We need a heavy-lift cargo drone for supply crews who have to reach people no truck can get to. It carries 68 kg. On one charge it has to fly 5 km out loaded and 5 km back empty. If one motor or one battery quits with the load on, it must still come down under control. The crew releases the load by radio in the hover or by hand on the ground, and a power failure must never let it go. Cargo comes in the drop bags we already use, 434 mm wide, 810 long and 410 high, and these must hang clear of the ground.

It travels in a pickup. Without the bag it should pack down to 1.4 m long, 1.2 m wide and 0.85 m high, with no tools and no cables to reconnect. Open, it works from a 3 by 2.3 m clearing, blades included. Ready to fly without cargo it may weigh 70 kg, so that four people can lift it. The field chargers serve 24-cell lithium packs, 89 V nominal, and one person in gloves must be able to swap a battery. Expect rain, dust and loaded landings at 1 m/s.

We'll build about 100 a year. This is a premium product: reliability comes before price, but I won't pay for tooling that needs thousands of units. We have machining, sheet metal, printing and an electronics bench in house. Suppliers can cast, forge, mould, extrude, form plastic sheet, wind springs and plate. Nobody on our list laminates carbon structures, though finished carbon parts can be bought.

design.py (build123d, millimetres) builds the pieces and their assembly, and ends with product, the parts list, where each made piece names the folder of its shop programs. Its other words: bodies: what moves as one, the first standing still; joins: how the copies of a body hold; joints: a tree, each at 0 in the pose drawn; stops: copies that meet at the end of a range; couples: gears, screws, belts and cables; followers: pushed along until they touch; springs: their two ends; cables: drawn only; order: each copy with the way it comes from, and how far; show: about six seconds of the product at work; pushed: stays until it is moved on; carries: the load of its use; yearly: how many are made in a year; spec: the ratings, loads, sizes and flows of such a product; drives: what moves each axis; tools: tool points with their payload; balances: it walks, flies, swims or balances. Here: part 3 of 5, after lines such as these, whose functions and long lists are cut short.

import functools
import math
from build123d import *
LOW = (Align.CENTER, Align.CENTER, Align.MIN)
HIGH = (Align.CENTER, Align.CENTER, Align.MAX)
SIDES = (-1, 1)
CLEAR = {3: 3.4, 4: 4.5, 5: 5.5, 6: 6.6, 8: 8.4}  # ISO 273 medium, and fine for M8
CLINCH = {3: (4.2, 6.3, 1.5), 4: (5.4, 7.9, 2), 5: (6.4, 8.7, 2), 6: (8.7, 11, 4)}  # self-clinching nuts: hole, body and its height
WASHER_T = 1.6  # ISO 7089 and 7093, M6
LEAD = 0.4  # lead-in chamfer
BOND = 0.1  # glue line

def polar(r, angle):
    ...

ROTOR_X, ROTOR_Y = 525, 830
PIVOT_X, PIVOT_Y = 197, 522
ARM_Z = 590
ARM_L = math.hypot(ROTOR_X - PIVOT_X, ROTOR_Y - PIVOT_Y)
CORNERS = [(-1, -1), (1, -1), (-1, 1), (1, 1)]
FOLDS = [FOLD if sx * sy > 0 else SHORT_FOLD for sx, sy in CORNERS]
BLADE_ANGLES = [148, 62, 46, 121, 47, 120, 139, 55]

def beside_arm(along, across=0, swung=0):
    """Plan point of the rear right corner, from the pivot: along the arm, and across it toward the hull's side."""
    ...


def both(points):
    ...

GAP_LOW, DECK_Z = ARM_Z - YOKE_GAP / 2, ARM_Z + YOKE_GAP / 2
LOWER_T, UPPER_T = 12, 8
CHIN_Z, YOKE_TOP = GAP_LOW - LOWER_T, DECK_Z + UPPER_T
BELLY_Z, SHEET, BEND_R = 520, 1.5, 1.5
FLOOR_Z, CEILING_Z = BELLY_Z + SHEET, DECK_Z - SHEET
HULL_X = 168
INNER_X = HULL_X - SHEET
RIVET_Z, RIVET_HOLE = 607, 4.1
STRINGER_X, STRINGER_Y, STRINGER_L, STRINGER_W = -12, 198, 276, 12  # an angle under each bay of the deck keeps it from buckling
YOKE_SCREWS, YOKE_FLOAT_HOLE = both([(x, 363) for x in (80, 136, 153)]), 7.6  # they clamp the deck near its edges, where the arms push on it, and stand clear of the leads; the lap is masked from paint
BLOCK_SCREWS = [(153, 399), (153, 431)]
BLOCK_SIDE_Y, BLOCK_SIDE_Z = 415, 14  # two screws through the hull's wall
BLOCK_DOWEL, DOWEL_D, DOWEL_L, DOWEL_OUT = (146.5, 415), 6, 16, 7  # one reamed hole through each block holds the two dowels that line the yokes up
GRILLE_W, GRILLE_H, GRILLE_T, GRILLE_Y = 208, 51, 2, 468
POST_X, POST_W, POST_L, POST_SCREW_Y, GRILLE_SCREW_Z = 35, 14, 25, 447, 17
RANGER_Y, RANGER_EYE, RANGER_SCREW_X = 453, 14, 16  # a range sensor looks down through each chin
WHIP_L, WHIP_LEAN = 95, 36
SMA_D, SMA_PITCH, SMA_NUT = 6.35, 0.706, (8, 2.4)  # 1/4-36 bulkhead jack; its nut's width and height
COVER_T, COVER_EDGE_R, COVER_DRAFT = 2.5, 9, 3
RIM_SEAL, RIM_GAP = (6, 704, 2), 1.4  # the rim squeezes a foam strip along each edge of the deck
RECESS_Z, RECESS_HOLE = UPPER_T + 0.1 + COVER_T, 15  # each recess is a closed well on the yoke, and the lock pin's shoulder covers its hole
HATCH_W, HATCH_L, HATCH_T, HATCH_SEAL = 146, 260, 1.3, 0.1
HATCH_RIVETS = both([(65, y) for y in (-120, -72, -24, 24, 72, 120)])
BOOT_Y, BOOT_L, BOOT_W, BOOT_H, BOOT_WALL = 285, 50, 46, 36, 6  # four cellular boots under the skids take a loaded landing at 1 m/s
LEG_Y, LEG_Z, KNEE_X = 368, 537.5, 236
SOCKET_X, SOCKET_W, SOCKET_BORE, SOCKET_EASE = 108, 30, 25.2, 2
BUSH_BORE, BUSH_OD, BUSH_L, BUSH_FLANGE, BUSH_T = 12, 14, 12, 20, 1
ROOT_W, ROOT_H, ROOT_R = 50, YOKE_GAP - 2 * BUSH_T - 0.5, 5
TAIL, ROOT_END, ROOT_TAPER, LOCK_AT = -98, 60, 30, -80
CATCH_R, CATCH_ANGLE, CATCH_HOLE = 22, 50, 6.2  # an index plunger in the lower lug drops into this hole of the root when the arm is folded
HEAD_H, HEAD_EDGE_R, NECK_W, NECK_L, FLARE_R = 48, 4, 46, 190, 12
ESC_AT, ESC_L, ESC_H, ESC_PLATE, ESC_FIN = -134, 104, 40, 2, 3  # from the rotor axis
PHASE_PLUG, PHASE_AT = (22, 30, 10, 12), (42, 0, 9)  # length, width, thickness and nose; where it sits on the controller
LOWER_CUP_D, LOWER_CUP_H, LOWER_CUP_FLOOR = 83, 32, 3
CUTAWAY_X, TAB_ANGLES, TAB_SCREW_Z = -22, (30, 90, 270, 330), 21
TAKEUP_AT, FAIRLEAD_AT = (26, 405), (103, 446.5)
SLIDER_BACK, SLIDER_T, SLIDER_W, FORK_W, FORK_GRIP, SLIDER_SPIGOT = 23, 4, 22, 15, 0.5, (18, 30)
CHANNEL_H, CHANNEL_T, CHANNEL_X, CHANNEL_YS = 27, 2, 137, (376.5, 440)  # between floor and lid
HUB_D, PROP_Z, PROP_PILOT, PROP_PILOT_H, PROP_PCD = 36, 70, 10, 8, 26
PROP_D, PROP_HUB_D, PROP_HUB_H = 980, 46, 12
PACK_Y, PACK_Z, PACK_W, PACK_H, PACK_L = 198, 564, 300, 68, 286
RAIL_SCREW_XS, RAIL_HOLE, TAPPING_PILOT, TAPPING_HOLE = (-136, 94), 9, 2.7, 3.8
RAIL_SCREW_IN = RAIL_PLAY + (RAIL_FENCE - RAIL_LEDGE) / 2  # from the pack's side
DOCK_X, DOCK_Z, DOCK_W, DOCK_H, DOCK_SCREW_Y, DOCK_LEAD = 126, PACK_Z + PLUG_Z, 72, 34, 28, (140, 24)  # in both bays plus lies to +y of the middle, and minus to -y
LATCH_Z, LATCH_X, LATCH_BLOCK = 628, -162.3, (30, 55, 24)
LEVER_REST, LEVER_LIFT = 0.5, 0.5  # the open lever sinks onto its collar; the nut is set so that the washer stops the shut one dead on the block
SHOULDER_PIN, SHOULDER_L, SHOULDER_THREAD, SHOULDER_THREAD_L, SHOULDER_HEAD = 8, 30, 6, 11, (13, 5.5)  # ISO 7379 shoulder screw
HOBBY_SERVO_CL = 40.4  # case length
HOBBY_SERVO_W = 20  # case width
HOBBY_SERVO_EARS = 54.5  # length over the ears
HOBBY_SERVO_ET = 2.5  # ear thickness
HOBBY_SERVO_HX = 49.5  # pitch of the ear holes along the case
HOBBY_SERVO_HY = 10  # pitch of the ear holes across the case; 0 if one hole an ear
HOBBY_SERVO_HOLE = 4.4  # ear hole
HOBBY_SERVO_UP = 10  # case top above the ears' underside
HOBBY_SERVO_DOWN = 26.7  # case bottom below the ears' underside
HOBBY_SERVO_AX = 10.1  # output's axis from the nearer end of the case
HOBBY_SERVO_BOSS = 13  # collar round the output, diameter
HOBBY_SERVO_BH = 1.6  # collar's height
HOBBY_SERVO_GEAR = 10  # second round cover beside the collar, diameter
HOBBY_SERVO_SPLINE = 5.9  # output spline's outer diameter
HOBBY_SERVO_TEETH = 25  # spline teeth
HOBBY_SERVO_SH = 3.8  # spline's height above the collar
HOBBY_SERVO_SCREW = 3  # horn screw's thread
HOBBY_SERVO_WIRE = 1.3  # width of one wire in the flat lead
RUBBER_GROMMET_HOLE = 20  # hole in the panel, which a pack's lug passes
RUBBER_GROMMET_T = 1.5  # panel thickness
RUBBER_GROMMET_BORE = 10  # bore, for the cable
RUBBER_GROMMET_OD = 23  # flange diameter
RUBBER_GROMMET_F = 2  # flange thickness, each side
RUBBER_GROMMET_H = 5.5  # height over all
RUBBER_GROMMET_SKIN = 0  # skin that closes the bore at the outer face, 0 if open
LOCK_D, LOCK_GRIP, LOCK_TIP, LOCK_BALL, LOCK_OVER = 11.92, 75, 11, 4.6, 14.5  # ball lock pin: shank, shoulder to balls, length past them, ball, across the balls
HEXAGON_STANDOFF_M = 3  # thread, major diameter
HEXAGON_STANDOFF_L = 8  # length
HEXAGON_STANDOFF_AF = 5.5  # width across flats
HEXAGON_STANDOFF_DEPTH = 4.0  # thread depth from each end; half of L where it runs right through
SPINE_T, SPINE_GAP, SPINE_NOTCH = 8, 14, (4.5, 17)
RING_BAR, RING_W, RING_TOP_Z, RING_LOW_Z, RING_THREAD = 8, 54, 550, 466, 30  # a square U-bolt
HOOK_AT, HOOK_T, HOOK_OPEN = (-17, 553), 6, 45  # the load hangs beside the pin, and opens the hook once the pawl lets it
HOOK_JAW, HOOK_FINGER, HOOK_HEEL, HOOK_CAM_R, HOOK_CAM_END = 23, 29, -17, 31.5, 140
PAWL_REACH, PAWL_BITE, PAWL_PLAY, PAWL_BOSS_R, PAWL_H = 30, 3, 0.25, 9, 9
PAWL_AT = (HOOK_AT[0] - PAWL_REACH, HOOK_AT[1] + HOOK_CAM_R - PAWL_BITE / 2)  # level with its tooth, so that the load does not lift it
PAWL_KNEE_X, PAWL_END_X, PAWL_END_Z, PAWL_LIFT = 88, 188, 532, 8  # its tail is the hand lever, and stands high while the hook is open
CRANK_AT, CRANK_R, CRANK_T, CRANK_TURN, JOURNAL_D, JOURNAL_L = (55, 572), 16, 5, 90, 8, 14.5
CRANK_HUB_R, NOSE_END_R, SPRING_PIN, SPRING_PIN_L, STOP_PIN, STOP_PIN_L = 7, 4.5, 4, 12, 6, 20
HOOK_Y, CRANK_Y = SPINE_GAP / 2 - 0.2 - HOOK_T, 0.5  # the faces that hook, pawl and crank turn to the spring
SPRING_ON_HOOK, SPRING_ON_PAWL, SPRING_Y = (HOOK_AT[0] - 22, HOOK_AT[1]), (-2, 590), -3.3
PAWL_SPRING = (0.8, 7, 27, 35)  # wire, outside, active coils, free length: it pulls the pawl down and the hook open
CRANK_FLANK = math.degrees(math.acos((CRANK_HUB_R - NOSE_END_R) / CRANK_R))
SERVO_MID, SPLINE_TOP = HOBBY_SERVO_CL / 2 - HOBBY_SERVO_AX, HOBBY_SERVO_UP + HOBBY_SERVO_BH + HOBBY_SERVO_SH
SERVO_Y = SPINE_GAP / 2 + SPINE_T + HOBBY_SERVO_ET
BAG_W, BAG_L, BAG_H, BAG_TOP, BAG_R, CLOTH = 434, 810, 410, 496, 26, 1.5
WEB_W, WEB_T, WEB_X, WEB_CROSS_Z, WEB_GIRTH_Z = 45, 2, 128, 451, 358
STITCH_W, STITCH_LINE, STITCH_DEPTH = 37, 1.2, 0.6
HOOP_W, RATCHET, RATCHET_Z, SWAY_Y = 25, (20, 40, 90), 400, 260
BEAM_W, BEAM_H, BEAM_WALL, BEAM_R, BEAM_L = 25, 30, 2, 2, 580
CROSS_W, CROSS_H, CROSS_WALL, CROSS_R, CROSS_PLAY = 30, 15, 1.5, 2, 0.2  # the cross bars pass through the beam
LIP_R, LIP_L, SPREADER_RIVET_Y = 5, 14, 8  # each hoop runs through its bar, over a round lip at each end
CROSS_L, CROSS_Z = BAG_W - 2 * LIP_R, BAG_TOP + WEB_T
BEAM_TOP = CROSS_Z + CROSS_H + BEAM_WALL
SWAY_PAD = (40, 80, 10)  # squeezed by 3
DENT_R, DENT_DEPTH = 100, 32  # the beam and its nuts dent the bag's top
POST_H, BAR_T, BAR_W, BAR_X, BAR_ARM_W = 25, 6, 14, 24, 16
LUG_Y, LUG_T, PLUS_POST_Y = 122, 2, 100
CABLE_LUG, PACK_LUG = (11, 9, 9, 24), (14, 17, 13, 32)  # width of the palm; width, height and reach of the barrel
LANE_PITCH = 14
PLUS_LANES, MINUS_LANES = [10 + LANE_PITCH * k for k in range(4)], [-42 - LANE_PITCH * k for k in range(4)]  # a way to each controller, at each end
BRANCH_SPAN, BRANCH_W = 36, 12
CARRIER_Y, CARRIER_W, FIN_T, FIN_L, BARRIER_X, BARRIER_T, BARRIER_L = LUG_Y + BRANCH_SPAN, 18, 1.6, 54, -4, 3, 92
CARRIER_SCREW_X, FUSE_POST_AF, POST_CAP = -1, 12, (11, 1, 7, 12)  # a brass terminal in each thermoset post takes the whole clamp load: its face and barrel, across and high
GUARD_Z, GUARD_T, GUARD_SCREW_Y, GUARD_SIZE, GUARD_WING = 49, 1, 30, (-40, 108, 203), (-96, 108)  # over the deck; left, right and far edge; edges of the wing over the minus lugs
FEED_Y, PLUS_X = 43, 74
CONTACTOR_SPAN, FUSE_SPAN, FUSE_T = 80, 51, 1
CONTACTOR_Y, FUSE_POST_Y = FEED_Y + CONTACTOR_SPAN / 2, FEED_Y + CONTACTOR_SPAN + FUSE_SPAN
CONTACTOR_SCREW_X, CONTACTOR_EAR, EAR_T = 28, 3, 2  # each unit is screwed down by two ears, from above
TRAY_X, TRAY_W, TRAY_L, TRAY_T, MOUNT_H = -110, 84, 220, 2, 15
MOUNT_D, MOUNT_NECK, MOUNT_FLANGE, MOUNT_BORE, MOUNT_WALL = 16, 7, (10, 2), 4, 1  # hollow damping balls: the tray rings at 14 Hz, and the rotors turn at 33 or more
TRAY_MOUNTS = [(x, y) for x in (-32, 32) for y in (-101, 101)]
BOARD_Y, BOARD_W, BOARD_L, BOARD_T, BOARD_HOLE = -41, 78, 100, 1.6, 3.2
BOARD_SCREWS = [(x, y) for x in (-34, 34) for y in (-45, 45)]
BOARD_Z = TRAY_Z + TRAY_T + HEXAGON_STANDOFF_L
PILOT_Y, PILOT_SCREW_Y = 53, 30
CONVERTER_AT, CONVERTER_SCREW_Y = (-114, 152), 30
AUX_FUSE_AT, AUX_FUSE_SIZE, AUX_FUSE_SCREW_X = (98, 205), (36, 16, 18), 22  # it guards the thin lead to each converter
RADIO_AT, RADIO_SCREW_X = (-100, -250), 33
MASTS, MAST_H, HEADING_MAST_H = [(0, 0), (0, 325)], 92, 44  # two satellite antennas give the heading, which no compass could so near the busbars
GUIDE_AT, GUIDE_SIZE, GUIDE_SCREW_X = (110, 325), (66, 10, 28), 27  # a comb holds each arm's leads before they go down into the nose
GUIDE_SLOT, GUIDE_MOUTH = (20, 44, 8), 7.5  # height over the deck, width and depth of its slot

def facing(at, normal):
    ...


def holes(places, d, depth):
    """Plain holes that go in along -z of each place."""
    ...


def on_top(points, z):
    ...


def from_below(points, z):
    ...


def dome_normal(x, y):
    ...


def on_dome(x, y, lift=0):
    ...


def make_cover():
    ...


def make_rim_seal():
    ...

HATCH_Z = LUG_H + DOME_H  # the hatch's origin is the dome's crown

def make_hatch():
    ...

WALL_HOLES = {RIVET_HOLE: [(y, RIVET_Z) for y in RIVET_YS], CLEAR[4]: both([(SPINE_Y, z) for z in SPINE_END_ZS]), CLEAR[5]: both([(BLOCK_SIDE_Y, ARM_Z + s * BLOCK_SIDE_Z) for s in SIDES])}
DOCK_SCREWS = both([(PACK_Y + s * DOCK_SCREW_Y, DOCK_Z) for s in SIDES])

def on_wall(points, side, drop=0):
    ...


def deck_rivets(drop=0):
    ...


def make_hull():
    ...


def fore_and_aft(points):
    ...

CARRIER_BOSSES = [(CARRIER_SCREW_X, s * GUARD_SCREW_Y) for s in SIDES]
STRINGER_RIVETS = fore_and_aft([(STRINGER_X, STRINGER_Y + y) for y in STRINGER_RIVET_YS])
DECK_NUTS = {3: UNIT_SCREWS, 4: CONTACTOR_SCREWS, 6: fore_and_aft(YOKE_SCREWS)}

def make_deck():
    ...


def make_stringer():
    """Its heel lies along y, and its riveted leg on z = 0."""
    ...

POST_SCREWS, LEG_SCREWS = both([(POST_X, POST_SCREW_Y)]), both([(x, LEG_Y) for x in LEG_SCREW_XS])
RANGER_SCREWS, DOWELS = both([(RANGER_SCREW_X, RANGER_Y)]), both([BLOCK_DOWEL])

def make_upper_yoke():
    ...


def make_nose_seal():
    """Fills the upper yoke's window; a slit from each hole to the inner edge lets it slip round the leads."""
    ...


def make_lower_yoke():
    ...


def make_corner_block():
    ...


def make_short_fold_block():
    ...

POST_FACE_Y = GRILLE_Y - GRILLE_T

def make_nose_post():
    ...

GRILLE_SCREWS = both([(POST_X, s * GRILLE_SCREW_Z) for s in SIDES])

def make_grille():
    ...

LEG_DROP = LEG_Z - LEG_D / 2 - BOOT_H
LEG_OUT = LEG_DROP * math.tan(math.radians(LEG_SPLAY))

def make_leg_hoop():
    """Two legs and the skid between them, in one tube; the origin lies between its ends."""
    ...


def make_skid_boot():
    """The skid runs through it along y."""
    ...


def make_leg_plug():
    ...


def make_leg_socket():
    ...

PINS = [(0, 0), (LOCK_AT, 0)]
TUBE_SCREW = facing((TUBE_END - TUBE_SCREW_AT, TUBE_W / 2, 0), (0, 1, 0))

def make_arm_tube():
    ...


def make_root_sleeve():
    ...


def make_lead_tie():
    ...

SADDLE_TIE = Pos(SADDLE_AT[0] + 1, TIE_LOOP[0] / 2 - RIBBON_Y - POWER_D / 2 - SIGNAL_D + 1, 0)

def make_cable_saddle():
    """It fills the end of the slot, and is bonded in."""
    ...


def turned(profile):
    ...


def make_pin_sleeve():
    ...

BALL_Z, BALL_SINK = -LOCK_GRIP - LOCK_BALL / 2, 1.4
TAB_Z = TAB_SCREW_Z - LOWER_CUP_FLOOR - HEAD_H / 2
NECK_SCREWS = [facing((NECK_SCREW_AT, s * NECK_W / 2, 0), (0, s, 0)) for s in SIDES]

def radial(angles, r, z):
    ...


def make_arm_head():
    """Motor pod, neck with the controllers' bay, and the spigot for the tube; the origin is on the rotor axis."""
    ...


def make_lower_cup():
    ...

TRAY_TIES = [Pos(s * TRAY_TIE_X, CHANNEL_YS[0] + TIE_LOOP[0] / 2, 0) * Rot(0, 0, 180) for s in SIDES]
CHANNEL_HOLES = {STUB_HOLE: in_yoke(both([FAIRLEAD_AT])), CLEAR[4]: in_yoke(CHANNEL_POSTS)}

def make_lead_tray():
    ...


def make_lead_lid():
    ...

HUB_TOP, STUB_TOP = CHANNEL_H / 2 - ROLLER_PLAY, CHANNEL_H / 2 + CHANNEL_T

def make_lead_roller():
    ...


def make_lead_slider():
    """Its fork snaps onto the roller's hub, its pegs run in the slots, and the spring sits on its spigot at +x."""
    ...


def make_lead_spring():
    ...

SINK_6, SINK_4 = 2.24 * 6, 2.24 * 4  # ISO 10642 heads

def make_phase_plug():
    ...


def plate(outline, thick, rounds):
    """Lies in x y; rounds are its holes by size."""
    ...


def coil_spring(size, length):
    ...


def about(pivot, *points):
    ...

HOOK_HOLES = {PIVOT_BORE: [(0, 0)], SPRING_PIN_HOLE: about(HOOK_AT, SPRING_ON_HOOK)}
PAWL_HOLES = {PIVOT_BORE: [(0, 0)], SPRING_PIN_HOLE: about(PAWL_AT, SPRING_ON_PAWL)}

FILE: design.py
def hook_outline():
    """The jaw carries the ring, the finger above it is what the ring shuts it by, and the pawl rides on the cam while it is open."""
    ring, jaw, mouth = -HOOK_AT[0], RING_TOP_Z - RING_BAR / 2 - HOOK_AT[1], RING_BAR + 1
    finger, ear, cam_end = jaw + mouth, SPRING_ON_HOOK[0] - HOOK_AT[0] - 5, polar(HOOK_CAM_R, HOOK_CAM_END)
    with BuildSketch() as sketch:
        with BuildLine():
            FilletPolyline((ring, finger), (HOOK_FINGER, finger), (HOOK_FINGER, finger + 4), (7, 13), (0, HOOK_CAM_R - 2 * PAWL_BITE), (0, HOOK_CAM_R), radius=1.5)
            RadiusArc((0, HOOK_CAM_R), cam_end, -HOOK_CAM_R)
            FilletPolyline(cam_end, (ear, -4), (0, HOOK_HEEL), (ring - 2, HOOK_HEEL), (HOOK_JAW, jaw - 4), (HOOK_JAW, jaw), (ring, jaw), radius=1.5)
            ThreePointArc((ring, jaw), (ring - mouth / 2, jaw + mouth / 2), (ring, finger))
        make_face()
    return sketch.sketch


def make_hook():
    return plate(hook_outline(), HOOK_T, HOOK_HOLES)


def pawl_outline():
    """From its boss over the hook's cam, down to the tooth, over the crank and out through the right wall."""
    x, z = PAWL_AT
    tooth, clear, rest, wall = HOOK_AT[0] + PAWL_PLAY, z + PAWL_BITE / 2 + 0.8, CRANK_AT[1] + CRANK_HUB_R, INNER_X - 6
    with BuildSketch() as sketch:
        with BuildLine():
            Polyline(about(PAWL_AT, (x, z + PAWL_BOSS_R), PAWL_AT, (x + PAWL_BOSS_R, clear), (tooth, clear), (tooth, z - PAWL_BITE / 2)))
            FilletPolyline(about(PAWL_AT, (tooth, z - PAWL_BITE / 2), (CRANK_AT[0] - 2 * CRANK_R, rest), (PAWL_KNEE_X, rest), (wall, PAWL_END_Z), (PAWL_END_X, PAWL_END_Z), (PAWL_END_X, PAWL_END_Z + PAWL_H),
                                 (wall + 2, PAWL_END_Z + PAWL_H), (PAWL_KNEE_X + 2, rest + PAWL_H), (tooth, clear + PAWL_H + 2), (x, z + PAWL_BOSS_R)), radius=4)
        make_face()
        Circle(PAWL_BOSS_R)
    return sketch.sketch


def make_release_pawl():
    return plate(pawl_outline(), HOOK_T, PAWL_HOLES)


PAWL_SPRING_L = round(math.dist(SPRING_ON_HOOK, SPRING_ON_PAWL) + SPRING_PIN, 1)


def make_pawl_spring():
    return coil_spring(PAWL_SPRING, PAWL_SPRING_L)


JOURNAL_R = JOURNAL_D / 2 - 0.03
SPLINE_BORE, SPLINE_DEPTH, SPLINE_MOUTH = 5.5, CRANK_T + CRANK_Y - SERVO_Y + SPLINE_TOP, 6.1
# the 25-tooth socket of a standard servo horn: radius and angle of each rib's corners
SPLINE = [polar(r, 360 * k / HOBBY_SERVO_TEETH + a) for k in range(HOBBY_SERVO_TEETH) for r, a in ((2.98, -2.6), (SPLINE_BORE / 2, -2), (SPLINE_BORE / 2, 2), (2.98, 2.6))]


def make_release_crank():
    """The web lies under z = 0 and the journal above it."""
    with BuildPart() as crank:
        with BuildSketch():
            big, small = polar(CRANK_HUB_R, CRANK_FLANK), polar(NOSE_END_R, CRANK_FLANK)
            with BuildLine():
                ThreePointArc(big, (-CRANK_HUB_R, 0), (big[0], -big[1]))
                ThreePointArc((CRANK_R + small[0], small[1]), (CRANK_R + NOSE_END_R, 0), (CRANK_R + small[0], -small[1]))
                for s in SIDES:
                    Line((big[0], s * big[1]), (CRANK_R + small[0], s * small[1]))
            make_face()
        extrude(amount=-CRANK_T)
        Cylinder(JOURNAL_R, JOURNAL_L, align=LOW)
        chamfer(crank.edges().group_by(Axis.Z)[-1], LEAD)
        holes([Pos(0, 0, JOURNAL_L)], CLEAR[3], JOURNAL_L + CRANK_T)
        with BuildSketch(Plane.XY.offset(-CRANK_T)):
            Polygon(*SPLINE, align=None)
        extrude(amount=SPLINE_DEPTH, mode=Mode.SUBTRACT)
        holes(from_below([(0, 0)], -CRANK_T), SPLINE_MOUTH, LEAD)
    return crank.part


SPACER = (SHOULDER_PIN + 0.2, 14, SPINE_GAP - HOOK_T - 0.4)  # bore, outside, length
HOOK_SPACER = [(SPACER[0] / 2, 0), (SPACER[1] / 2, 0), (SPACER[1] / 2, SPACER[2] - LEAD), (SPACER[1] / 2 - LEAD, SPACER[2]), (SPACER[0] / 2, SPACER[2])]


def make_hook_spacer():
    return turned(HOOK_SPACER)

def make_hobby_servo_case():
    mid = HOBBY_SERVO_AX - HOBBY_SERVO_CL / 2
    with BuildPart() as case:
        with Locations((mid, 0, (HOBBY_SERVO_UP - HOBBY_SERVO_DOWN) / 2)):
            Box(HOBBY_SERVO_CL, HOBBY_SERVO_W, HOBBY_SERVO_UP + HOBBY_SERVO_DOWN)
        fillet(case.edges().filter_by(Axis.Z), HOBBY_SERVO_W * 0.05)
        for z in (HOBBY_SERVO_UP - 0.28 * (HOBBY_SERVO_UP + HOBBY_SERVO_DOWN) * 0.5, 0.25 * HOBBY_SERVO_UP - 0.75 * HOBBY_SERVO_DOWN):  # seams between lid, middle and floor
            with BuildSketch(Plane.XY.offset(z)):
                with Locations((mid, 0)):
                    Rectangle(HOBBY_SERVO_CL + 1, HOBBY_SERVO_W + 1)
                    Rectangle(HOBBY_SERVO_CL - 0.5, HOBBY_SERVO_W - 0.5, mode=Mode.SUBTRACT)
            extrude(amount=0.25, mode=Mode.SUBTRACT)
        with BuildSketch():
            with Locations((mid, 0)):
                RectangleRounded(HOBBY_SERVO_EARS, HOBBY_SERVO_W, HOBBY_SERVO_W * 0.08)
                with Locations(*[(x, y) for x in (-HOBBY_SERVO_HX / 2, HOBBY_SERVO_HX / 2) for y in (-HOBBY_SERVO_HY / 2, HOBBY_SERVO_HY / 2)]):
                    Circle(HOBBY_SERVO_HOLE / 2, mode=Mode.SUBTRACT)
        extrude(amount=HOBBY_SERVO_ET)
        with Locations((0, 0, HOBBY_SERVO_UP + HOBBY_SERVO_BH / 2)):
            Cylinder(HOBBY_SERVO_BOSS / 2, HOBBY_SERVO_BH)
        with Locations((-HOBBY_SERVO_BOSS / 2 - HOBBY_SERVO_GEAR * 0.15, 0, HOBBY_SERVO_UP + HOBBY_SERVO_BH / 2)):
            Cylinder(HOBBY_SERVO_GEAR / 2, HOBBY_SERVO_BH)
        with Locations((0, 0, HOBBY_SERVO_UP + HOBBY_SERVO_BH)):
            Hole(HOBBY_SERVO_SPLINE / 2 + 0.2, 2)
        with Locations((HOBBY_SERVO_AX, 0, 4 - HOBBY_SERVO_DOWN)):
            Box(3, 3 * HOBBY_SERVO_WIRE + 0.6, HOBBY_SERVO_WIRE + 0.6, mode=Mode.SUBTRACT)  # where the lead comes out
    return case.part


def make_hobby_servo_output():
    low, top = HOBBY_SERVO_UP + HOBBY_SERVO_BH - 2, HOBBY_SERVO_UP + HOBBY_SERVO_BH + HOBBY_SERVO_SH
    with BuildPart() as output:
        with Locations((0, 0, (low + top) / 2)):
            Cylinder(HOBBY_SERVO_SPLINE / 2, top - low)
        with Locations((0, 0, top - HOBBY_SERVO_SH / 2 + 0.2)):
            with PolarLocations(HOBBY_SERVO_SPLINE / 2, HOBBY_SERVO_TEETH):
                Box(0.1 * HOBBY_SERVO_SPLINE, 1.3 * HOBBY_SERVO_SPLINE / HOBBY_SERVO_TEETH, HOBBY_SERVO_SH - 0.4, mode=Mode.SUBTRACT)  # between the teeth
        with Locations((0, 0, top)):
            Hole(HOBBY_SERVO_SCREW / 2, HOBBY_SERVO_SH + 1)
    return output.part


def make_hobby_servo_lead():
    with BuildPart() as lead:  # the first 10 mm of about 250
        with Locations(*[Location((HOBBY_SERVO_AX + 4.2, k * HOBBY_SERVO_WIRE * 0.98, 4 - HOBBY_SERVO_DOWN), (0, 90, 0)) for k in (-1, 0, 1)]):
            Cylinder(HOBBY_SERVO_WIRE / 2, 11.2)
    return lead.part


# ---------------------------------------------------------------- the load; the origin is the middle of the bag's top
def bag_body(grow):
    with BuildPart() as body:
        with Locations((0, 0, grow)):
            Box(BAG_W + 2 * grow, BAG_L + 2 * grow, BAG_H + 2 * grow, align=HIGH)
        fillet(body.edges(), BAG_R + grow)
    return body.part


def dented(grow):
    with BuildPart() as dent:
        with BuildSketch(Plane.XY.offset(DENT_R - DENT_DEPTH)):
            SlotCenterToCenter(2 * SWAY_Y, 2 * (DENT_R - grow), rotation=90)
            split(bisect_by=Plane.YZ)
        revolve(axis=Axis((0, 0, DENT_R - DENT_DEPTH), (0, 1, 0)))
    return bag_body(grow) - dent.part


def make_cargo_bag():
    outside, inside = dented(0), dented(-CLOTH)
    with BuildPart() as bag:
        add(outside)
        add(inside, mode=Mode.SUBTRACT)
    return bag.part


def make_bag_harness():
    top = CROSS_Z + LIP_R - BAG_TOP
    with BuildPart() as straps:
        with Locations((-WEB_X, 0, 0), (WEB_X, 0, 0)):
            Box(WEB_W, 2 * BAG_L, 3 * BAG_H)
        with Locations((0, 0, WEB_CROSS_Z - BAG_TOP)):
            Box(2 * WEB_X, 2 * BAG_L, WEB_W)
        add(bag_body(WEB_T), mode=Mode.INTERSECT)
    with BuildSketch(Plane.XZ) as hoop:
        for grow, mode in ((WEB_T, Mode.ADD), (0, Mode.SUBTRACT)):
            with BuildSketch(mode=mode) as loop:
                with Locations((0, (top - BAG_H) / 2)):
                    Rectangle(BAG_W + 2 * grow, top + BAG_H + 2 * grow)
                fillet(loop.vertices().group_by(Axis.Y)[0], BAG_R + grow)
                fillet(loop.vertices().group_by(Axis.Y)[-1], LIP_R + grow)
    with BuildPart() as girth:
        add(bag_body(1.6 * WEB_T))
        with Locations((0, 0, WEB_GIRTH_Z - BAG_TOP)):
            Box(2 * BAG_W, 2 * BAG_L, WEB_W, mode=Mode.INTERSECT)
    with BuildSketch() as stitch:
        Rectangle(STITCH_W, STITCH_W)
        Rectangle(STITCH_W - 2 * STITCH_LINE, STITCH_W - 2 * STITCH_LINE, mode=Mode.SUBTRACT)
        for s in SIDES:
            Rectangle((STITCH_W - STITCH_LINE) * math.sqrt(2), STITCH_LINE, rotation=45 * s)
    with BuildPart() as harness:
        add(straps.part)
        add(girth.part)
        for s in SIDES:
            extrude(Pos(0, s * SWAY_Y, 0) * hoop.sketch, HOOP_W / 2, both=True)
        with Locations(*[(BAG_W / 2 + WEB_T, s * SWAY_Y, RATCHET_Z - BAG_TOP) for s in SIDES]):
            Box(*RATCHET, align=(Align.MIN, Align.CENTER, Align.CENTER))
        with BuildSketch(*[Plane((x, s * (BAG_L / 2 + WEB_T), WEB_CROSS_Z - BAG_TOP), (1, 0, 0), (0, s, 0)) for x in (-WEB_X, WEB_X) for s in SIDES]):
            add(stitch.sketch)
        extrude(amount=-STITCH_DEPTH, mode=Mode.SUBTRACT)
        add(bag_body(0), mode=Mode.SUBTRACT)
    return harness.part


def make_sway_pad():
    with BuildPart() as pad:
        Box(*SWAY_PAD, align=HIGH)
    return pad.part


def make_lifting_loop():
    """Its legs end on z = 0."""
    high = RING_TOP_Z - RING_LOW_Z
    with BuildPart() as ring:
        with BuildLine():
            FilletPolyline(*[(0, s * RING_W / 2, z) for s in SIDES for z in (0, high)[::-s]], radius=RING_BAR)
        with BuildSketch(Plane((0, -RING_W / 2, 0))):
            Circle(RING_BAR / 2)
        sweep()
    return ring.part


LOOP_LEGS, CROSS_RIVETS = fore_and_aft([(0, RING_W / 2)]), fore_and_aft([(0, SPREADER_RIVET_Y)])
SPREADER_RIVETS = fore_and_aft([(x, SWAY_Y + y) for x, y in CROSS_RIVETS])


def beam_windows():
    with BuildSketch(Plane.YZ) as sketch:
        with Locations(*both([(SWAY_Y, -BEAM_WALL - (CROSS_H + CROSS_PLAY) / 2)])):
            RectangleRounded(CROSS_W + 2 * CROSS_PLAY, CROSS_H + CROSS_PLAY, CROSS_R + CROSS_PLAY)
    return sketch.sketch


def make_spreader_beam():
    """It lies along y, under z = 0."""
    windows = beam_windows()
    with BuildPart() as beam:
        with BuildSketch(Plane.XZ):
            with Locations((0, -BEAM_H / 2)):
                RectangleRounded(BEAM_W, BEAM_H, BEAM_R)
                Rectangle(BEAM_W - 2 * BEAM_WALL, BEAM_H - 2 * BEAM_WALL, mode=Mode.SUBTRACT)
        extrude(amount=BEAM_L / 2, both=True)
        extrude(windows, BEAM_W, both=True, mode=Mode.SUBTRACT)
        holes(on_top(LOOP_LEGS, 0), CLEAR[8], BEAM_H)
        holes(on_top(SPREADER_RIVETS, 0), RIVET_HOLE, BEAM_WALL)
    return beam.part


def make_spreader_bar():
    """It lies along x, on z = 0."""
    with BuildPart() as bar:
        with BuildSketch(Plane.YZ):
            with Locations((0, CROSS_H / 2)):
                RectangleRounded(CROSS_W, CROSS_H, CROSS_R)
                RectangleRounded(CROSS_W - 2 * CROSS_WALL, CROSS_H - 2 * CROSS_WALL, CROSS_R - CROSS_WALL, mode=Mode.SUBTRACT)
        extrude(amount=CROSS_L / 2, both=True)
        holes(on_top(CROSS_RIVETS, CROSS_H), RIVET_HOLE, CROSS_WALL)
    return bar.part


def make_strap_lip():
    """Its tongue is bonded into the bar, whose end lies on x = 0."""
    with BuildPart() as lip:
        with BuildSketch(Plane.XZ):
            Circle(LIP_R)
            Rectangle(LIP_R, LIP_R, align=(Align.MIN, Align.MIN), mode=Mode.INTERSECT)
            with Locations((0, LIP_R)):
                Rectangle(LIP_L, LIP_R - CROSS_WALL - BOND, align=(Align.MAX, Align.MAX))
        extrude(amount=CROSS_W / 2 - CROSS_R, both=True)
    return lip.part


# ---------------------------------------------------------------- power parts and avionics
# each bar: its threads for the controllers' ways, its plain holes, and its arms to the contactors
PLUS_FEEDS = fore_and_aft([(PLUS_X - BAR_X, FEED_Y)])
PLUS_BAR = (fore_and_aft([(x - BAR_X, LUG_Y) for x in PLUS_LANES]), PLUS_FEEDS + fore_and_aft([(0, PLUS_POST_Y)]), PLUS_FEEDS)
MINUS_BAR = (fore_and_aft([(x + BAR_X, LUG_Y) for x in MINUS_LANES]), fore_and_aft([(0, LUG_Y)]), [])


def busbar_outline(ways, feeds):
    left, right = min(0, *[x for x, _ in ways]) - BAR_W / 2, max(0, *[x for x, _ in ways]) + BAR_W / 2
    with BuildSketch() as sketch:
        Rectangle(BAR_W, 2 * LUG_Y)
        with Locations(*fore_and_aft([((left + right) / 2, LUG_Y)])):
            Rectangle(right - left, BAR_W)
        for reach, y in feeds:
            with Locations(((reach + BAR_ARM_W / 2) / 2, y)):
                Rectangle(reach + BAR_ARM_W / 2, BAR_ARM_W)
        fillet(sketch.vertices(), 2.5)
    return sketch.sketch


def busbar(ways, posts, feeds):
    return plate(busbar_outline(ways, feeds), BAR_T, {5: ways, CLEAR[6]: posts})


def make_plus_busbar():
    return busbar(*PLUS_BAR)


def make_minus_busbar():
    return busbar(*MINUS_BAR)


GUARD_SCREWS = [(BARRIER_X, s * GUARD_SCREW_Y) for s in SIDES]


def make_fuse_carrier():
    """Keeps four fuse posts from turning, with a fin between each two lugs and a wall toward the minus bar; no clamp load passes through it."""
    right = PLUS_LANES[-1] + (LANE_PITCH + FIN_T) / 2
    with BuildPart() as carrier:
        with Locations(((BARRIER_X + right) / 2, 0, 0)):
            Box(right - BARRIER_X, CARRIER_W, POST_H, align=LOW)
        with Locations(*[(x + LANE_PITCH / 2, 0, GUARD_Z) for x in PLUS_LANES]):
            Box(FIN_T, FIN_L, GUARD_Z - POST_H + 1, align=HIGH)
        with Locations((BARRIER_X, 0, 0)):
            Box(BARRIER_T, BARRIER_L, GUARD_Z, align=LOW)
        with Locations(*on_top(GUARD_SCREWS, GUARD_Z)):
            Cylinder(4, RAIL_HOLE + 5, align=HIGH)
        holes(on_top(GUARD_SCREWS, GUARD_Z), TAPPING_PILOT, RAIL_HOLE + 1)
        with Locations(*on_top(CARRIER_BOSSES, 0)):
            Cylinder(4, RAIL_HOLE + 5, align=LOW)
        holes(from_below(CARRIER_BOSSES, 0), TAPPING_PILOT, RAIL_HOLE + 1)
        with BuildSketch():
            with Locations(*[(x, 0) for x in PLUS_LANES]):
                RegularPolygon(FUSE_POST_AF / 2 + 0.2, 6, major_radius=False, rotation=30)
        extrude(amount=POST_H, mode=Mode.SUBTRACT)
    return carrier.part


FUSE_POST_H = POST_H + BAR_T - POST_CAP[1]


def make_fuse_post():
    with BuildPart() as post:
        with BuildSketch():
            RegularPolygon(FUSE_POST_AF / 2, 6, major_radius=False, rotation=30)
        extrude(amount=FUSE_POST_H)
        holes([Pos(0, 0, FUSE_POST_H)], *POST_CAP[2:])
        holes(from_below([(0, 0)], 0), 5, 9)
    return post.part


def make_carrier_insert():
    """The post's terminal; its face lies on z = 0."""
    face, thick, barrel, length = POST_CAP
    return turned([(2.5, -thick - length), (barrel / 2, -thick - length), (barrel / 2, -thick), (face / 2, -thick), (face / 2, 0), (2.5, 0)])


def guard_outline():
    """One half, from the mast to the far end of the lugs."""
    (left, right, end), (wing, step) = GUARD_SIZE, GUARD_WING
    with BuildSketch() as sketch:
        Polygon((left, 0.5), (right, 0.5), (right, end), (wing, end), (wing, step), (left, step), align=None)
        fillet(sketch.vertices(), 5)
        Circle(7.5, mode=Mode.SUBTRACT)
    return sketch.sketch


GUARD_HOLES = {TAPPING_HOLE: [(x, CARRIER_Y + y) for x, y in GUARD_SCREWS]}


def make_busbar_guard():
    return plate(guard_outline(), GUARD_T, GUARD_HOLES)


TRAY_HOLES = {MOUNT_NECK: TRAY_MOUNTS, CLEAR[3]: [(x, BOARD_Y + y) for x, y in BOARD_SCREWS] + [(0, PILOT_Y + s * PILOT_SCREW_Y) for s in SIDES]}


def make_avionics_tray():
    with BuildPart() as tray:
        with BuildSketch():
            RectangleRounded(TRAY_W, TRAY_L, 8)
            with Locations((0, BOARD_Y)):
                RectangleRounded(BOARD_W - 24, BOARD_L - 20, 8, mode=Mode.SUBTRACT)
        extrude(amount=TRAY_T)
        for d, points in TRAY_HOLES.items():
            holes(on_top(points, TRAY_T), d, TRAY_T)
    return tray.part


def make_cable_guide():
    z, wide, deep = GUIDE_SLOT
    length, thick, height = GUIDE_SIZE
    with BuildPart() as guide:
        with BuildSketch(Plane.XZ) as sketch:
            Rectangle(length, height, align=LOW[1:])
            fillet(sketch.vertices().group_by(Axis.Y)[-1], 5)
            with Locations((0, z)):
                SlotOverall(wide, deep, mode=Mode.SUBTRACT)
                Rectangle(GUIDE_MOUTH, height, align=LOW[1:], mode=Mode.SUBTRACT)
            RectangleRounded(wide - 4, z + 2, 5, mode=Mode.SUBTRACT)
        extrude(amount=thick / 2, both=True)
        holes(from_below(both([(GUIDE_SCREW_X, 0)]), 0), TAPPING_PILOT, RAIL_HOLE + 1)
    return guide.part


def make_carrier_board():
    with BuildPart() as board:
        Box(BOARD_W, BOARD_L, BOARD_T, align=LOW)
        holes(on_top(BOARD_SCREWS, BOARD_T), BOARD_HOLE, BOARD_T)
    return board.part


def case(size, screws, d=3, depth=6):
    """A closed unit, with threads in its underside."""
    with BuildPart() as unit:
        Box(*size, align=LOW)
        fillet(unit.edges().filter_by(Axis.Z), 3)
        chamfer(unit.edges().group_by(Axis.Z)[-1], 1)
        if screws:
            holes(from_below(screws, 0), d, depth)
    return unit.part


def eared(size, screws, d=3, thick=EAR_T):
    """A closed unit that is screwed down by two ears."""
    with BuildPart() as unit:
        add(case(size, []))
        with BuildSketch():
            SlotCenterPoint((0, 0), screws[0], 2 * d + 3)
        extrude(amount=thick)
        holes(on_top(screws, thick), CLEAR[d], thick)
    return unit.part


CONTACTOR_SIZE, CONVERTER_SIZE, RADIO_SIZE, PILOT_SIZE, RANGER_SIZE = (44, 54, 48), (32, 52, 16), (58, 40, 14), (44, 76, 16), (42, 18, 16)


def make_contactor():
    with BuildPart() as contactor:
        add(eared(CONTACTOR_SIZE, both([(CONTACTOR_SCREW_X, 0)]), 4, CONTACTOR_EAR))
        with BuildSketch():
            SlotCenterToCenter(CONTACTOR_SPAN, 20, rotation=90)
        extrude(amount=POST_H)
        holes(on_top(fore_and_aft([(0, CONTACTOR_SPAN / 2)]), POST_H), 6, 12)
    return contactor.part


def bolted_fuse(span, blade, body, stud):
    with BuildPart() as fuse:
        with BuildSketch():
            SlotCenterToCenter(span, blade, rotation=90)
        extrude(amount=FUSE_T)
        Box(*body)
        holes(on_top(fore_and_aft([(0, span / 2)]), FUSE_T), CLEAR[stud], FUSE_T)
    return fuse.part


def make_main_fuse():
    return bolted_fuse(FUSE_SPAN, 16, (19, 26, 10), 6)


def make_branch_fuse():
    return bolted_fuse(BRANCH_SPAN, BRANCH_W - 1, (BRANCH_W, 20, 8), 5)


def make_insulator():
    with BuildPart() as post:
        with BuildSketch():
            RegularPolygon(8, 6, major_radius=False, rotation=30)
        extrude(amount=POST_H)
        holes([Pos(0, 0, POST_H), *from_below([(0, 0)], 0)], 6, 11)
    return post.part


def lug(size, stud):
    palm, wide, high, reach = size
    with BuildPart() as piece:
        with BuildSketch():
            SlotCenterPoint((reach / 4, 0), (0, 0), palm)
        extrude(amount=LUG_T)
        with BuildSketch(Plane.YZ.offset(palm - 1)):
            with Locations((0, high / 2)):
                RectangleRounded(wide, high, 0.4 * high)
        extrude(amount=reach - palm + 1)
        holes([Pos(0, 0, LUG_T)], CLEAR[stud], LUG_T)
    return piece.part


def make_cable_lug():
    return lug(CABLE_LUG, 5)


def make_pack_lug():
    return lug(PACK_LUG, 6)


def make_auxiliary_fuse():
    return eared(AUX_FUSE_SIZE, both([(AUX_FUSE_SCREW_X, 0)]))


def make_converter():
    return eared(CONVERTER_SIZE, fore_and_aft([(0, CONVERTER_SCREW_Y)]))


def make_radio():
    return eared(RADIO_SIZE, both([(RADIO_SCREW_X, 0)]))


def make_autopilot():
    with BuildPart() as pilot:
        add(case(PILOT_SIZE, fore_and_aft([(0, PILOT_SCREW_Y)])))
        with Locations((0, 0, PILOT_SIZE[2])):
            Box(38, 38, 16, align=LOW)
        chamfer(pilot.edges().group_by(Axis.Z)[-1], 2)
    return pilot.part


def make_range_sensor():
    with BuildPart() as sensor:
        add(case(RANGER_SIZE, both([(RANGER_SCREW_X, 0)])))
        Cylinder(RANGER_EYE / 2 - 0.2, LOWER_T - 1, align=HIGH)
    return sensor.part


def satellite_antenna(mast):
    with BuildPart() as antenna:
        Cylinder(6, mast, align=LOW)
        with Locations((0, 0, mast)):
            Cylinder(22, 16, align=LOW)
        fillet(antenna.edges().group_by(Axis.Z)[-1], 6)
        holes(from_below([(0, 0)], 0), 5, 11)
    return antenna.part


def make_satellite_antenna():
    return satellite_antenna(MAST_H)


def make_heading_antenna():
    return satellite_antenna(HEADING_MAST_H)


def make_whip_antenna():
    """Its bulkhead jack passes through the chin from below; z = 0 is the chin's underside."""
    with BuildPart() as whip:
        Cylinder(SMA_D / 2, LOWER_T + 9, align=LOW)
        Cylinder(4.5, 6, align=HIGH)
        with Locations(Location((0, 0, -4), (15, WHIP_LEAN, 0))):
            Cylinder(1.2, WHIP_L, align=HIGH)
    return whip.part


def make_stop_button():
    with BuildPart() as button:
        Cylinder(9, 1.8, align=LOW)
        chamfer(button.edges().group_by(Axis.Z)[-1], 1)
        Cylinder(6, 3, align=LOW)
        Cylinder(8, 24, align=HIGH)
    return button.part


def panel_nut(thread, width, height):
    with BuildPart() as nut:
        with BuildSketch():
            RegularPolygon(width / 2, 6, major_radius=False, rotation=30)
            Circle(thread / 2, mode=Mode.SUBTRACT)
        extrude(amount=-height)
    return nut.part


def make_button_nut():
    return panel_nut(16, 19, 3)


def make_antenna_nut():
    return panel_nut(SMA_D, *SMA_NUT)


def make_isolator():
    """A hollow ball; its necks are buttoned into the deck and the tray."""
    neck, bore, (flange, thick), seat = MOUNT_NECK / 2, MOUNT_BORE / 2, (MOUNT_FLANGE[0] / 2, MOUNT_FLANGE[1]), MOUNT_FLANGE[0] / 2
    with BuildPart() as mount:
        with BuildSketch(Plane.XZ):
            with BuildLine():
                Polyline((seat, 0), (neck, 0), (neck, -SHEET), (flange, -SHEET), (neck, -SHEET - thick), (bore, -SHEET - thick), (bore, MOUNT_WALL), (seat - MOUNT_WALL / 2, MOUNT_WALL))
                Polyline((seat, MOUNT_H), (neck, MOUNT_H), (neck, MOUNT_H + TRAY_T), (flange, MOUNT_H + TRAY_T), (neck, MOUNT_H + TRAY_T + thick), (bore, MOUNT_H + TRAY_T + thick), (bore, MOUNT_H - MOUNT_WALL),
                         (seat - MOUNT_WALL / 2, MOUNT_H - MOUNT_WALL))
                ThreePointArc((seat, 0), (MOUNT_D / 2, MOUNT_H / 2), (seat, MOUNT_H))
                ThreePointArc((seat - MOUNT_WALL / 2, MOUNT_WALL), (MOUNT_D / 2 - MOUNT_WALL, MOUNT_H / 2), (seat - MOUNT_WALL / 2, MOUNT_H - MOUNT_WALL))
            make_face()
        revolve(axis=Axis.Z)
    return mount.part


def make_hexagon_standoff_standoff():
    up = (Align.CENTER, Align.CENTER, Align.MIN)
    with BuildPart() as standoff:
        Cylinder(0.59 * HEXAGON_STANDOFF_AF, HEXAGON_STANDOFF_L, align=up)
        chamfer(standoff.edges().filter_by(GeomType.CIRCLE), 0.08 * HEXAGON_STANDOFF_AF)  # turned ends, which cut the hexagon's corners
        with BuildSketch():
            RegularPolygon(HEXAGON_STANDOFF_AF / 2, 6, major_radius=False, rotation=30)
        extrude(amount=HEXAGON_STANDOFF_L, mode=Mode.INTERSECT)
        with Locations((0, 0, 0), (0, 0, HEXAGON_STANDOFF_L - HEXAGON_STANDOFF_DEPTH)):
            Cylinder(HEXAGON_STANDOFF_M / 2, HEXAGON_STANDOFF_DEPTH, align=up, mode=Mode.SUBTRACT)  # threads, at their major diameter
    return standoff.part


def make_rubber_grommet_grommet():
    with BuildPart() as grommet:
        with Locations((0, 0, RUBBER_GROMMET_F / 2), (0, 0, -RUBBER_GROMMET_T - RUBBER_GROMMET_F / 2)):
            Cylinder(RUBBER_GROMMET_OD / 2, RUBBER_GROMMET_F)
        fillet(grommet.edges(), 0.4 * RUBBER_GROMMET_F)
        with Locations((0, 0, -RUBBER_GROMMET_T / 2)):
            Cylinder(RUBBER_GROMMET_HOLE / 2, RUBBER_GROMMET_T)  # the groove that the panel sits in
        with Locations((0, 0, RUBBER_GROMMET_F - RUBBER_GROMMET_SKIN)):
            Cylinder(RUBBER_GROMMET_BORE / 2, RUBBER_GROMMET_H - RUBBER_GROMMET_SKIN, align=(Align.CENTER, Align.CENTER, Align.MAX), mode=Mode.SUBTRACT)
        rims = grommet.edges().filter_by(GeomType.CIRCLE).filter_by(lambda e: abs(e.radius - RUBBER_GROMMET_BORE / 2) < 0.01).sort_by(Axis.Z)
        fillet(rims[:1] if RUBBER_GROMMET_SKIN else rims, 0.2 * RUBBER_GROMMET_F)
    return grommet.part


# ---------------------------------------------------------------- standard parts
@functools.cache
def screw(standard, d, length):
    head_d, head_h, key = {"ISO4762": {3: (5.5, 3, 2.5), 4: (7, 4, 3), 5: (8.5, 5, 4), 6: (10, 6, 5)}, "ISO7380": {3: (5.7, 1.65, 2), 4: (7.6, 2.2, 2.5), 5: (9.5, 2.75, 3), 6: (10.5, 3.3, 4)},
                           "ISO10642": {4: (SINK_4, 0, 2.5), 6: (SINK_6, 0, 4)}}[standard][d]
    r = head_d / 2
    head = {"ISO4762": [(d / 2, 0), (r, 0), (r, 0.9 * head_h), (r - 0.1 * head_h, head_h)], "ISO7380": [(d / 2, 0), (r, 0), (r, 0.2 * head_h), (0.8 * r, 0.65 * head_h), (0.5 * r, head_h)],
            "ISO10642": [(d / 2, d / 2 - r), (r, 0)]}[standard]
    with BuildPart() as piece:
        add(turned([(0, -length), (0.4 * d, -length), (d / 2, 0.1 * d - length), *head, (0, head_h)]))
        with BuildSketch(Plane.XY.offset(head_h)):
            RegularPolygon(key / 2, 6, major_radius=False)
        extrude(amount=-0.35 * d, mode=Mode.SUBTRACT)
    return piece.part


def tapping_screw(length):
    return turned([(0, -length), (0.35, -length), (1.75, 2.8 - length), (1.75, 0), (3.3, 0), (3.3, 1.6), (2.2, 2.6), (0, 2.6)])


def shoulder_screw(length):
    head, top = SHOULDER_HEAD[0] / 2, length + SHOULDER_HEAD[1]
    with BuildPart() as piece:
        add(turned([(0, -SHOULDER_THREAD_L), (SHOULDER_THREAD / 2, -SHOULDER_THREAD_L), (SHOULDER_THREAD / 2, 0), (SHOULDER_PIN / 2, 0), (SHOULDER_PIN / 2, length), (head, length), (head, top), (0, top)]))
        with BuildSketch(Plane.XY.offset(top)):
            RegularPolygon(2, 6, major_radius=False)
        extrude(amount=-3.3, mode=Mode.SUBTRACT)
    return piece.part


def lock_nut(d):
    flats, low, collar, high = {6: (10, 5.2, 9, 7), 8: (13, 6.8, 12, 9.2)}[d]
    with BuildPart() as nut:
        with BuildSketch():
            RegularPolygon(flats / 2, 6, major_radius=False)
        extrude(amount=low)
        Cylinder(collar / 2, high, align=LOW)
        holes([Pos(0, 0, high)], d, high)
    return nut.part


def heat_insert(d, length):
    return turned([(d / 2, -length), ((d + 1) / 2, -length), ((d + 1) / 2, 0), (d / 2, 0)])


def clinch_nut(d):
    hole, body, height = CLINCH[d]
    return turned([(d / 2, -0.9), (hole / 2, -0.9), (hole / 2, 0), (body / 2, 0), (body / 2, height), (d / 2, height)])


def blind_rivet(d, grip, length=None):
    end = -(length or grip + d)
    return turned([(0, 0.4 * d), (0.6 * d, 0.33 * d), (1.05 * d, 0.15 * d), (1.05 * d, 0), (d / 2, 0), (d / 2, -grip), (0.72 * d, -grip - 0.4 * d), (0.5 * d, end), (0, end)])


def washer(bore, outside, thick):
    return turned([(bore / 2, 0), (outside / 2, 0), (outside / 2, thick), (bore / 2, thick)])


def dowel(d, length):
    return turned([(0, 0), (d / 2 - 0.3, 0), (d / 2, 0.3), (d / 2, length - 0.3), (d / 2 - 0.3, length), (0, length)])


def make_flanged_bush():
    low = BUSH_T - BUSH_L
    return turned([(BUSH_BORE / 2, low), (BUSH_OD / 2 - 0.5, low), (BUSH_OD / 2, low + 0.8), (BUSH_OD / 2, 0), (BUSH_FLANGE / 2, 0), (BUSH_FLANGE / 2, BUSH_T), (BUSH_BORE / 2 + 0.3, BUSH_T), (BUSH_BORE / 2, BUSH_T - 0.3)])


# ---------------------------------------------------------------- places
ENDS = [Rot(0, 0, 180), Location()]  # front, rear
HEADINGS = [math.degrees(math.atan2(sy * (ROTOR_Y - PIVOT_Y), sx * (ROTOR_X - PIVOT_X))) for sx, sy in CORNERS]
ARMS = [Pos(sx * PIVOT_X, sy * PIVOT_Y, ARM_Z) * Rot(0, 0, a) for (sx, sy), a in zip(CORNERS, HEADINGS)]
HEADS = [arm * Pos(ARM_L, 0, 0) for arm in ARMS]
FLIP = Rot(180, 0, 0)
TUBES = [arm * FLIP if sx * sy > 0 else arm for arm, (sx, sy) in zip(ARMS, CORNERS)]  # the cable slot faces the corner block
LOCK_PINS = [arm * Pos(LOCK_AT, 0, DECK_Z + RECESS_Z - ARM_Z) for arm in ARMS]
LOCK_BALLS = [pin * Rot(0, 0, 90 * s) * Pos((LOCK_OVER - LOCK_BALL) / 2, 0, BALL_Z) for pin in LOCK_PINS for s in SIDES]
PLUNGERS = [Pos(sx * x, sy * y, CHIN_Z) for (sx, sy), fold in zip(CORNERS, FOLDS) for x, y in [beside_arm(*polar(CATCH_R, CATCH_ANGLE), fold)]]
CUP_Z = -HEAD_H / 2 - LOWER_CUP_FLOOR
MOTORS = [head * seat for head in HEADS for seat in (Pos(0, 0, HEAD_H / 2), Pos(0, 0, CUP_Z) * FLIP)]
ROTORS = [motor * Rot(0, 0, (BLADE_ANGLES[k] - HEADINGS[k // 2]) * (-1) ** k) for k, motor in enumerate(MOTORS)]
PROPS = [rotor * (Pos(0, 0, PROP_Z + PROP_HUB_H) * FLIP if k % 2 else Pos(0, 0, PROP_Z)) for k, rotor in enumerate(ROTORS)]
ESCS = [head * Pos(ESC_AT, s * NECK_W / 2, 0) * Rot(-90 * s, 0, 0) for head in HEADS for s in SIDES]
YELLOW = [2 * k + (sx * sy < 0) for k, (sx, sy) in enumerate(CORNERS)]  # the plugs that face the hull's middle
BLACK = [k for k in range(8) if k not in YELLOW]
PACKS = [Pos(-HULL_X, s * PACK_Y, PACK_Z) for s in SIDES]
OUTWARD, INWARD = Plane((0, 0, 0), (0, -1, 0), (-1, 0, 0)).location, Plane.YZ.location
FACES, BACKS = [pack * OUTWARD for pack in PACKS], [pack * Pos(PACK_L, 0, 0) * INWARD for pack in PACKS]
LATCHES = [Pos(LATCH_X, s * PACK_Y, LATCH_Z) * OUTWARD for s in SIDES]
BAR_Z = DECK_Z + POST_H
BAR_TOP = BAR_Z + BAR_T
PLUS_LUGS = [Pos(x, s * CARRIER_Y, BAR_TOP + FUSE_T) * Rot(0, 0, 90 * s) for s in SIDES for x in PLUS_LANES]
MINUS_LUGS = [Pos(x, s * LUG_Y, BAR_TOP) * Rot(0, 0, 90 * s) for s in SIDES for x in MINUS_LANES]
# The bays are alike, not mirrored, so the rear one's plus lead rises further out, and its lug is turned to it
PLUS_RISERS, MINUS_RISERS = [[(DOCK_LEAD[0], s * PACK_Y + pole * DOCK_LEAD[1]) for s in SIDES] for pole in (1, -1)]
PACK_LUGS = [*[Pos(PLUS_X, s * FUSE_POST_Y, BAR_Z + FUSE_T) * Rot(0, 0, math.degrees(math.atan2(y - s * FUSE_POST_Y, x - PLUS_X))) for s, (x, y) in zip(SIDES, PLUS_RISERS)],
             *[Pos(-BAR_X, s * LUG_Y, BAR_TOP) * Rot(0, 0, 90 * s) for s in SIDES]]
CHANNELS = [end * Pos(0, PIVOT_Y, ARM_Z) for end in ENDS]
TAKEUPS = [Pos(sx * TAKEUP_AT[0], sy * TAKEUP_AT[1], ARM_Z) * Rot(0, 0, 90 - 90 * sx) for sx, sy in CORNERS]
FAIRLEADS = [Pos(sx * FAIRLEAD_AT[0], sy * FAIRLEAD_AT[1], ARM_Z) for sx, sy in CORNERS]
PHASE_X, PHASE_Y, PHASE_ZS = ESC_AT + PHASE_AT[0] + PHASE_PLUG[0], -NECK_W / 2 - PHASE_AT[2], (-HEAD_H / 2, CUP_Z)  # where the leads leave the plug, from an upper and a lower motor
CROSS_BARS = [Pos(0, s * SWAY_Y, CROSS_Z) for s in SIDES]
BOARD = Pos(TRAY_X, BOARD_Y, BOARD_Z)


def upright(at, y, angle=0):
    """A flat piece of the release: its z points to -y."""
    return Pos(at[0], y, at[1]) * Rot(90, 0, 0) * Rot(0, 0, angle)


SERVO = upright(CRANK_AT, SERVO_Y, 180)
SPINE_FACE = SPINE_GAP / 2 + SPINE_T
RELEASE_PIVOTS = [upright(point, SPINE_FACE) for point in (HOOK_AT, PAWL_AT)]
SPRING_ENDS = [Vector(x, SPRING_Y, z) for x, z in (SPRING_ON_HOOK, SPRING_ON_PAWL)]
RAIL_LINES = [(p * PACK_Y + s * (PACK_W / 2 + RAIL_SCREW_IN), s) for p in SIDES for s in SIDES]

if __name__ == "__main__":
    def at(places, piece):
        return [place * piece for place in places]

    def each(frames, places):
        return [frame * place for frame in frames for place in places]

    def lifted(frames, z):
        return each(frames, [Pos(0, 0, z)])

    plug, loop_seats = make_phase_plug(), from_below(LOOP_LEGS, BEAM_TOP - BEAM_H)
    lug_seats, branch_seats = lifted(MINUS_LUGS, LUG_T) + each(PLUS_LUGS, [Pos(-BRANCH_SPAN, 0, 0)]), lifted(PLUS_LUGS, LUG_T)
    fuse_seats = lifted(PACK_LUGS[:2], LUG_T) + on_top(fore_and_aft([(PLUS_X, FEED_Y + CONTACTOR_SPAN)]), BAR_Z + FUSE_T)
    bar_seats = lifted(PACK_LUGS[2:], LUG_T) + on_top(fore_and_aft([(BAR_X, PLUS_POST_Y), (PLUS_X, FEED_Y)]), BAR_TOP)
    floats, float_l, stack_z = on_wall(DOCK_SCREWS, 1), RUBBER_GROMMET_H - 0.5, -LATCH_BLOCK[0] - LEVER_LIFT

    assembly = Compound(children=[
        Pos(0, 0, BELLY_Z) * make_hull(),  # Hull-1
        Pos(0, 0, DECK_Z) * make_deck(),  # Deck-1
        *at([Pos(STRINGER_X + STRINGER_W / 2, s * STRINGER_Y, CEILING_Z) * Rot(0, 180, 0) for s in SIDES], make_stringer()),  # Stringer
        *at(on_top(STRINGER_RIVETS, DECK_Z), blind_rivet(4, 2 * SHEET)),  # Stringer rivet
        *at(from_below(DECK_NUTS[3], CEILING_Z), clinch_nut(3)),  # Unit nut
        *at(from_below(DECK_NUTS[4], CEILING_Z), clinch_nut(4)),  # Contactor nut
        *at(from_below(DECK_NUTS[6], CEILING_Z), clinch_nut(6)),  # Yoke nut
        Pos(0, 0, DECK_Z) * make_cover(),  # Cover-1
        *at(on_top(both([(HULL_X - RIM_SEAL[0] / 2, 0)]), DECK_Z), make_rim_seal()),  # Rim seal
        Pos(0, 0, DECK_Z + HATCH_Z) * make_hatch(),  # Hatch-1
        *at([facing(on_dome(x, y, HATCH_SEAL + HATCH_T) + Vector(0, 0, DECK_Z), dome_normal(x, y)) for x, y in HATCH_RIVETS], blind_rivet(3, HATCH_T + HATCH_SEAL + COVER_T)),  # Hatch rivet
        *at(deck_rivets(), blind_rivet(4, 2 * SHEET)),  # Deck rivet
        *at(each(ENDS, [Pos(0, PIVOT_Y, CHIN_Z)]), make_lower_yoke()),  # Lower yoke
        *at(each(ENDS, [Pos(0, PIVOT_Y, DECK_Z)]), make_upper_yoke()),  # Upper yoke
        *at(each(ENDS, [Pos(0, PIVOT_Y, DECK_Z)]), make_nose_seal()),  # Nose seal
        *at(each(ENDS, on_top(YOKE_SCREWS, YOKE_TOP)), washer(6.4, 12, WASHER_T)),  # Yoke washer
        *at(each(ENDS, on_top(YOKE_SCREWS, YOKE_TOP + WASHER_T)), screw("ISO4762", 6, 16)),  # Yoke screw
        *at(each(ENDS, [Pos(INNER_X, BLOCK_SIDE_Y, ARM_Z)]), make_corner_block()),  # Corner block
        *at(each(ENDS, [Pos(-INNER_X, BLOCK_SIDE_Y, ARM_Z) * Rot(0, 180, 0)]), make_short_fold_block()),  # Short fold block
        *at(each(ENDS, [Pos(x, y, z) for x, y in DOWELS for z in (GAP_LOW - DOWEL_OUT, DECK_Z + DOWEL_OUT - DOWEL_L)]), dowel(DOWEL_D, DOWEL_L)),  # Yoke dowel
        *at(each(ENDS, on_top(both(BLOCK_SCREWS), YOKE_TOP)), screw("ISO4762", 6, 70)),  # Block screw
        *at(on_wall(WALL_HOLES[CLEAR[5]], -1) + on_wall(WALL_HOLES[CLEAR[5]], 1), screw("ISO7380", 5, 12)),  # Wall screw
        *at(each(ENDS, on_top(both([(POST_X, POST_FACE_Y)]), ARM_Z)), make_nose_post()),  # Nose post
        *at(each(ENDS, on_top(POST_SCREWS, YOKE_TOP)), screw("ISO4762", 5, 70)),  # Post screw
        *at(each(ENDS, [upright((0, ARM_Z), GRILLE_Y)]), make_grille()),  # Grille
        *at(each(ENDS, [facing((x, GRILLE_Y, ARM_Z + z), (0, 1, 0)) for x, z in GRILLE_SCREWS]), screw("ISO7380", 3, 8)),  # Grille screw
        *at(CHANNELS, make_lead_tray()),  # Lead tray
        *at(lifted(CHANNELS, CHANNEL_H / 2), make_lead_lid()),  # Lead lid
        *at(each(CHANNELS, on_top(CHANNEL_HOLES[CLEAR[4]], STUB_TOP)), screw("ISO4762", 4, 50)),  # Lid screw
        *at(TAKEUPS + FAIRLEADS, make_lead_roller()),  # Lead roller
        *at(TAKEUPS, make_lead_slider()),  # Lead slider
        *at(each(TAKEUPS, [facing((SLIDER_BACK, 0, 0), (1, 0, 0))]), make_lead_spring()),  # Lead spring
        *at(each(TUBES, [SADDLE_TIE]) + each(lifted(ENDS, ARM_Z), TRAY_TIES), make_lead_tie()),  # Lead tie
        *at(each(ENDS, [Pos(SOCKET_X, 0, LEG_Z)]), make_leg_hoop()),  # Leg hoop
        *at(each(ENDS, on_top(fore_and_aft([(KNEE_X + LEG_OUT, BOOT_Y)]), LEG_Z - LEG_DROP)), make_skid_boot()),  # Skid boot
        *at(each(ENDS, on_top(fore_and_aft([(SOCKET_X, LEG_Y)]), LEG_Z)), make_leg_socket()),  # Leg socket
        *at(each(ENDS, [Pos(SOCKET_X, s * LEG_Y, LEG_Z) * INWARD for s in SIDES]), make_leg_plug()),  # Leg plug
        *at(each(ENDS, from_below(LEG_SCREWS, BELLY_Z)), washer(6.4, 12, WASHER_T)),  # Leg washer
        *at(each(ENDS, from_below(LEG_SCREWS, BELLY_Z - WASHER_T)), screw("ISO4762", 6, 45)),  # Leg screw
        *at(TUBES, make_arm_tube()),  # Arm tube
        *at(TUBES, make_root_sleeve()),  # Root sleeve
        *at(TUBES, make_cable_saddle()),  # Cable saddle
        *at(each(ARMS, on_top(PINS, -ROOT_H / 2)), make_pin_sleeve()),  # Pin sleeve
        *at(each(ARMS, on_top(PINS, ROOT_H / 2) + from_below(PINS, -ROOT_H / 2)), make_flanged_bush()),  # Fold bush
        *at(HEADS, make_arm_head()),  # Arm head
        *at(each(TUBES, [TUBE_SCREW]), screw("ISO7380", 4, 6)),  # Tube screw
        *at(each(HEADS, NECK_SCREWS), washer(6.4, 18, WASHER_T)),  # Neck washer
        *at(lifted(each(HEADS, NECK_SCREWS), WASHER_T), screw("ISO7380", 6, 8)),  # Neck screw
        *at(lifted(HEADS, CUP_Z), make_lower_cup()),  # Lower cup
        *at(each(HEADS, radial(TAB_ANGLES, LOWER_CUP_D / 2, TAB_Z)), screw("ISO7380", 4, 8)),  # Pod screw
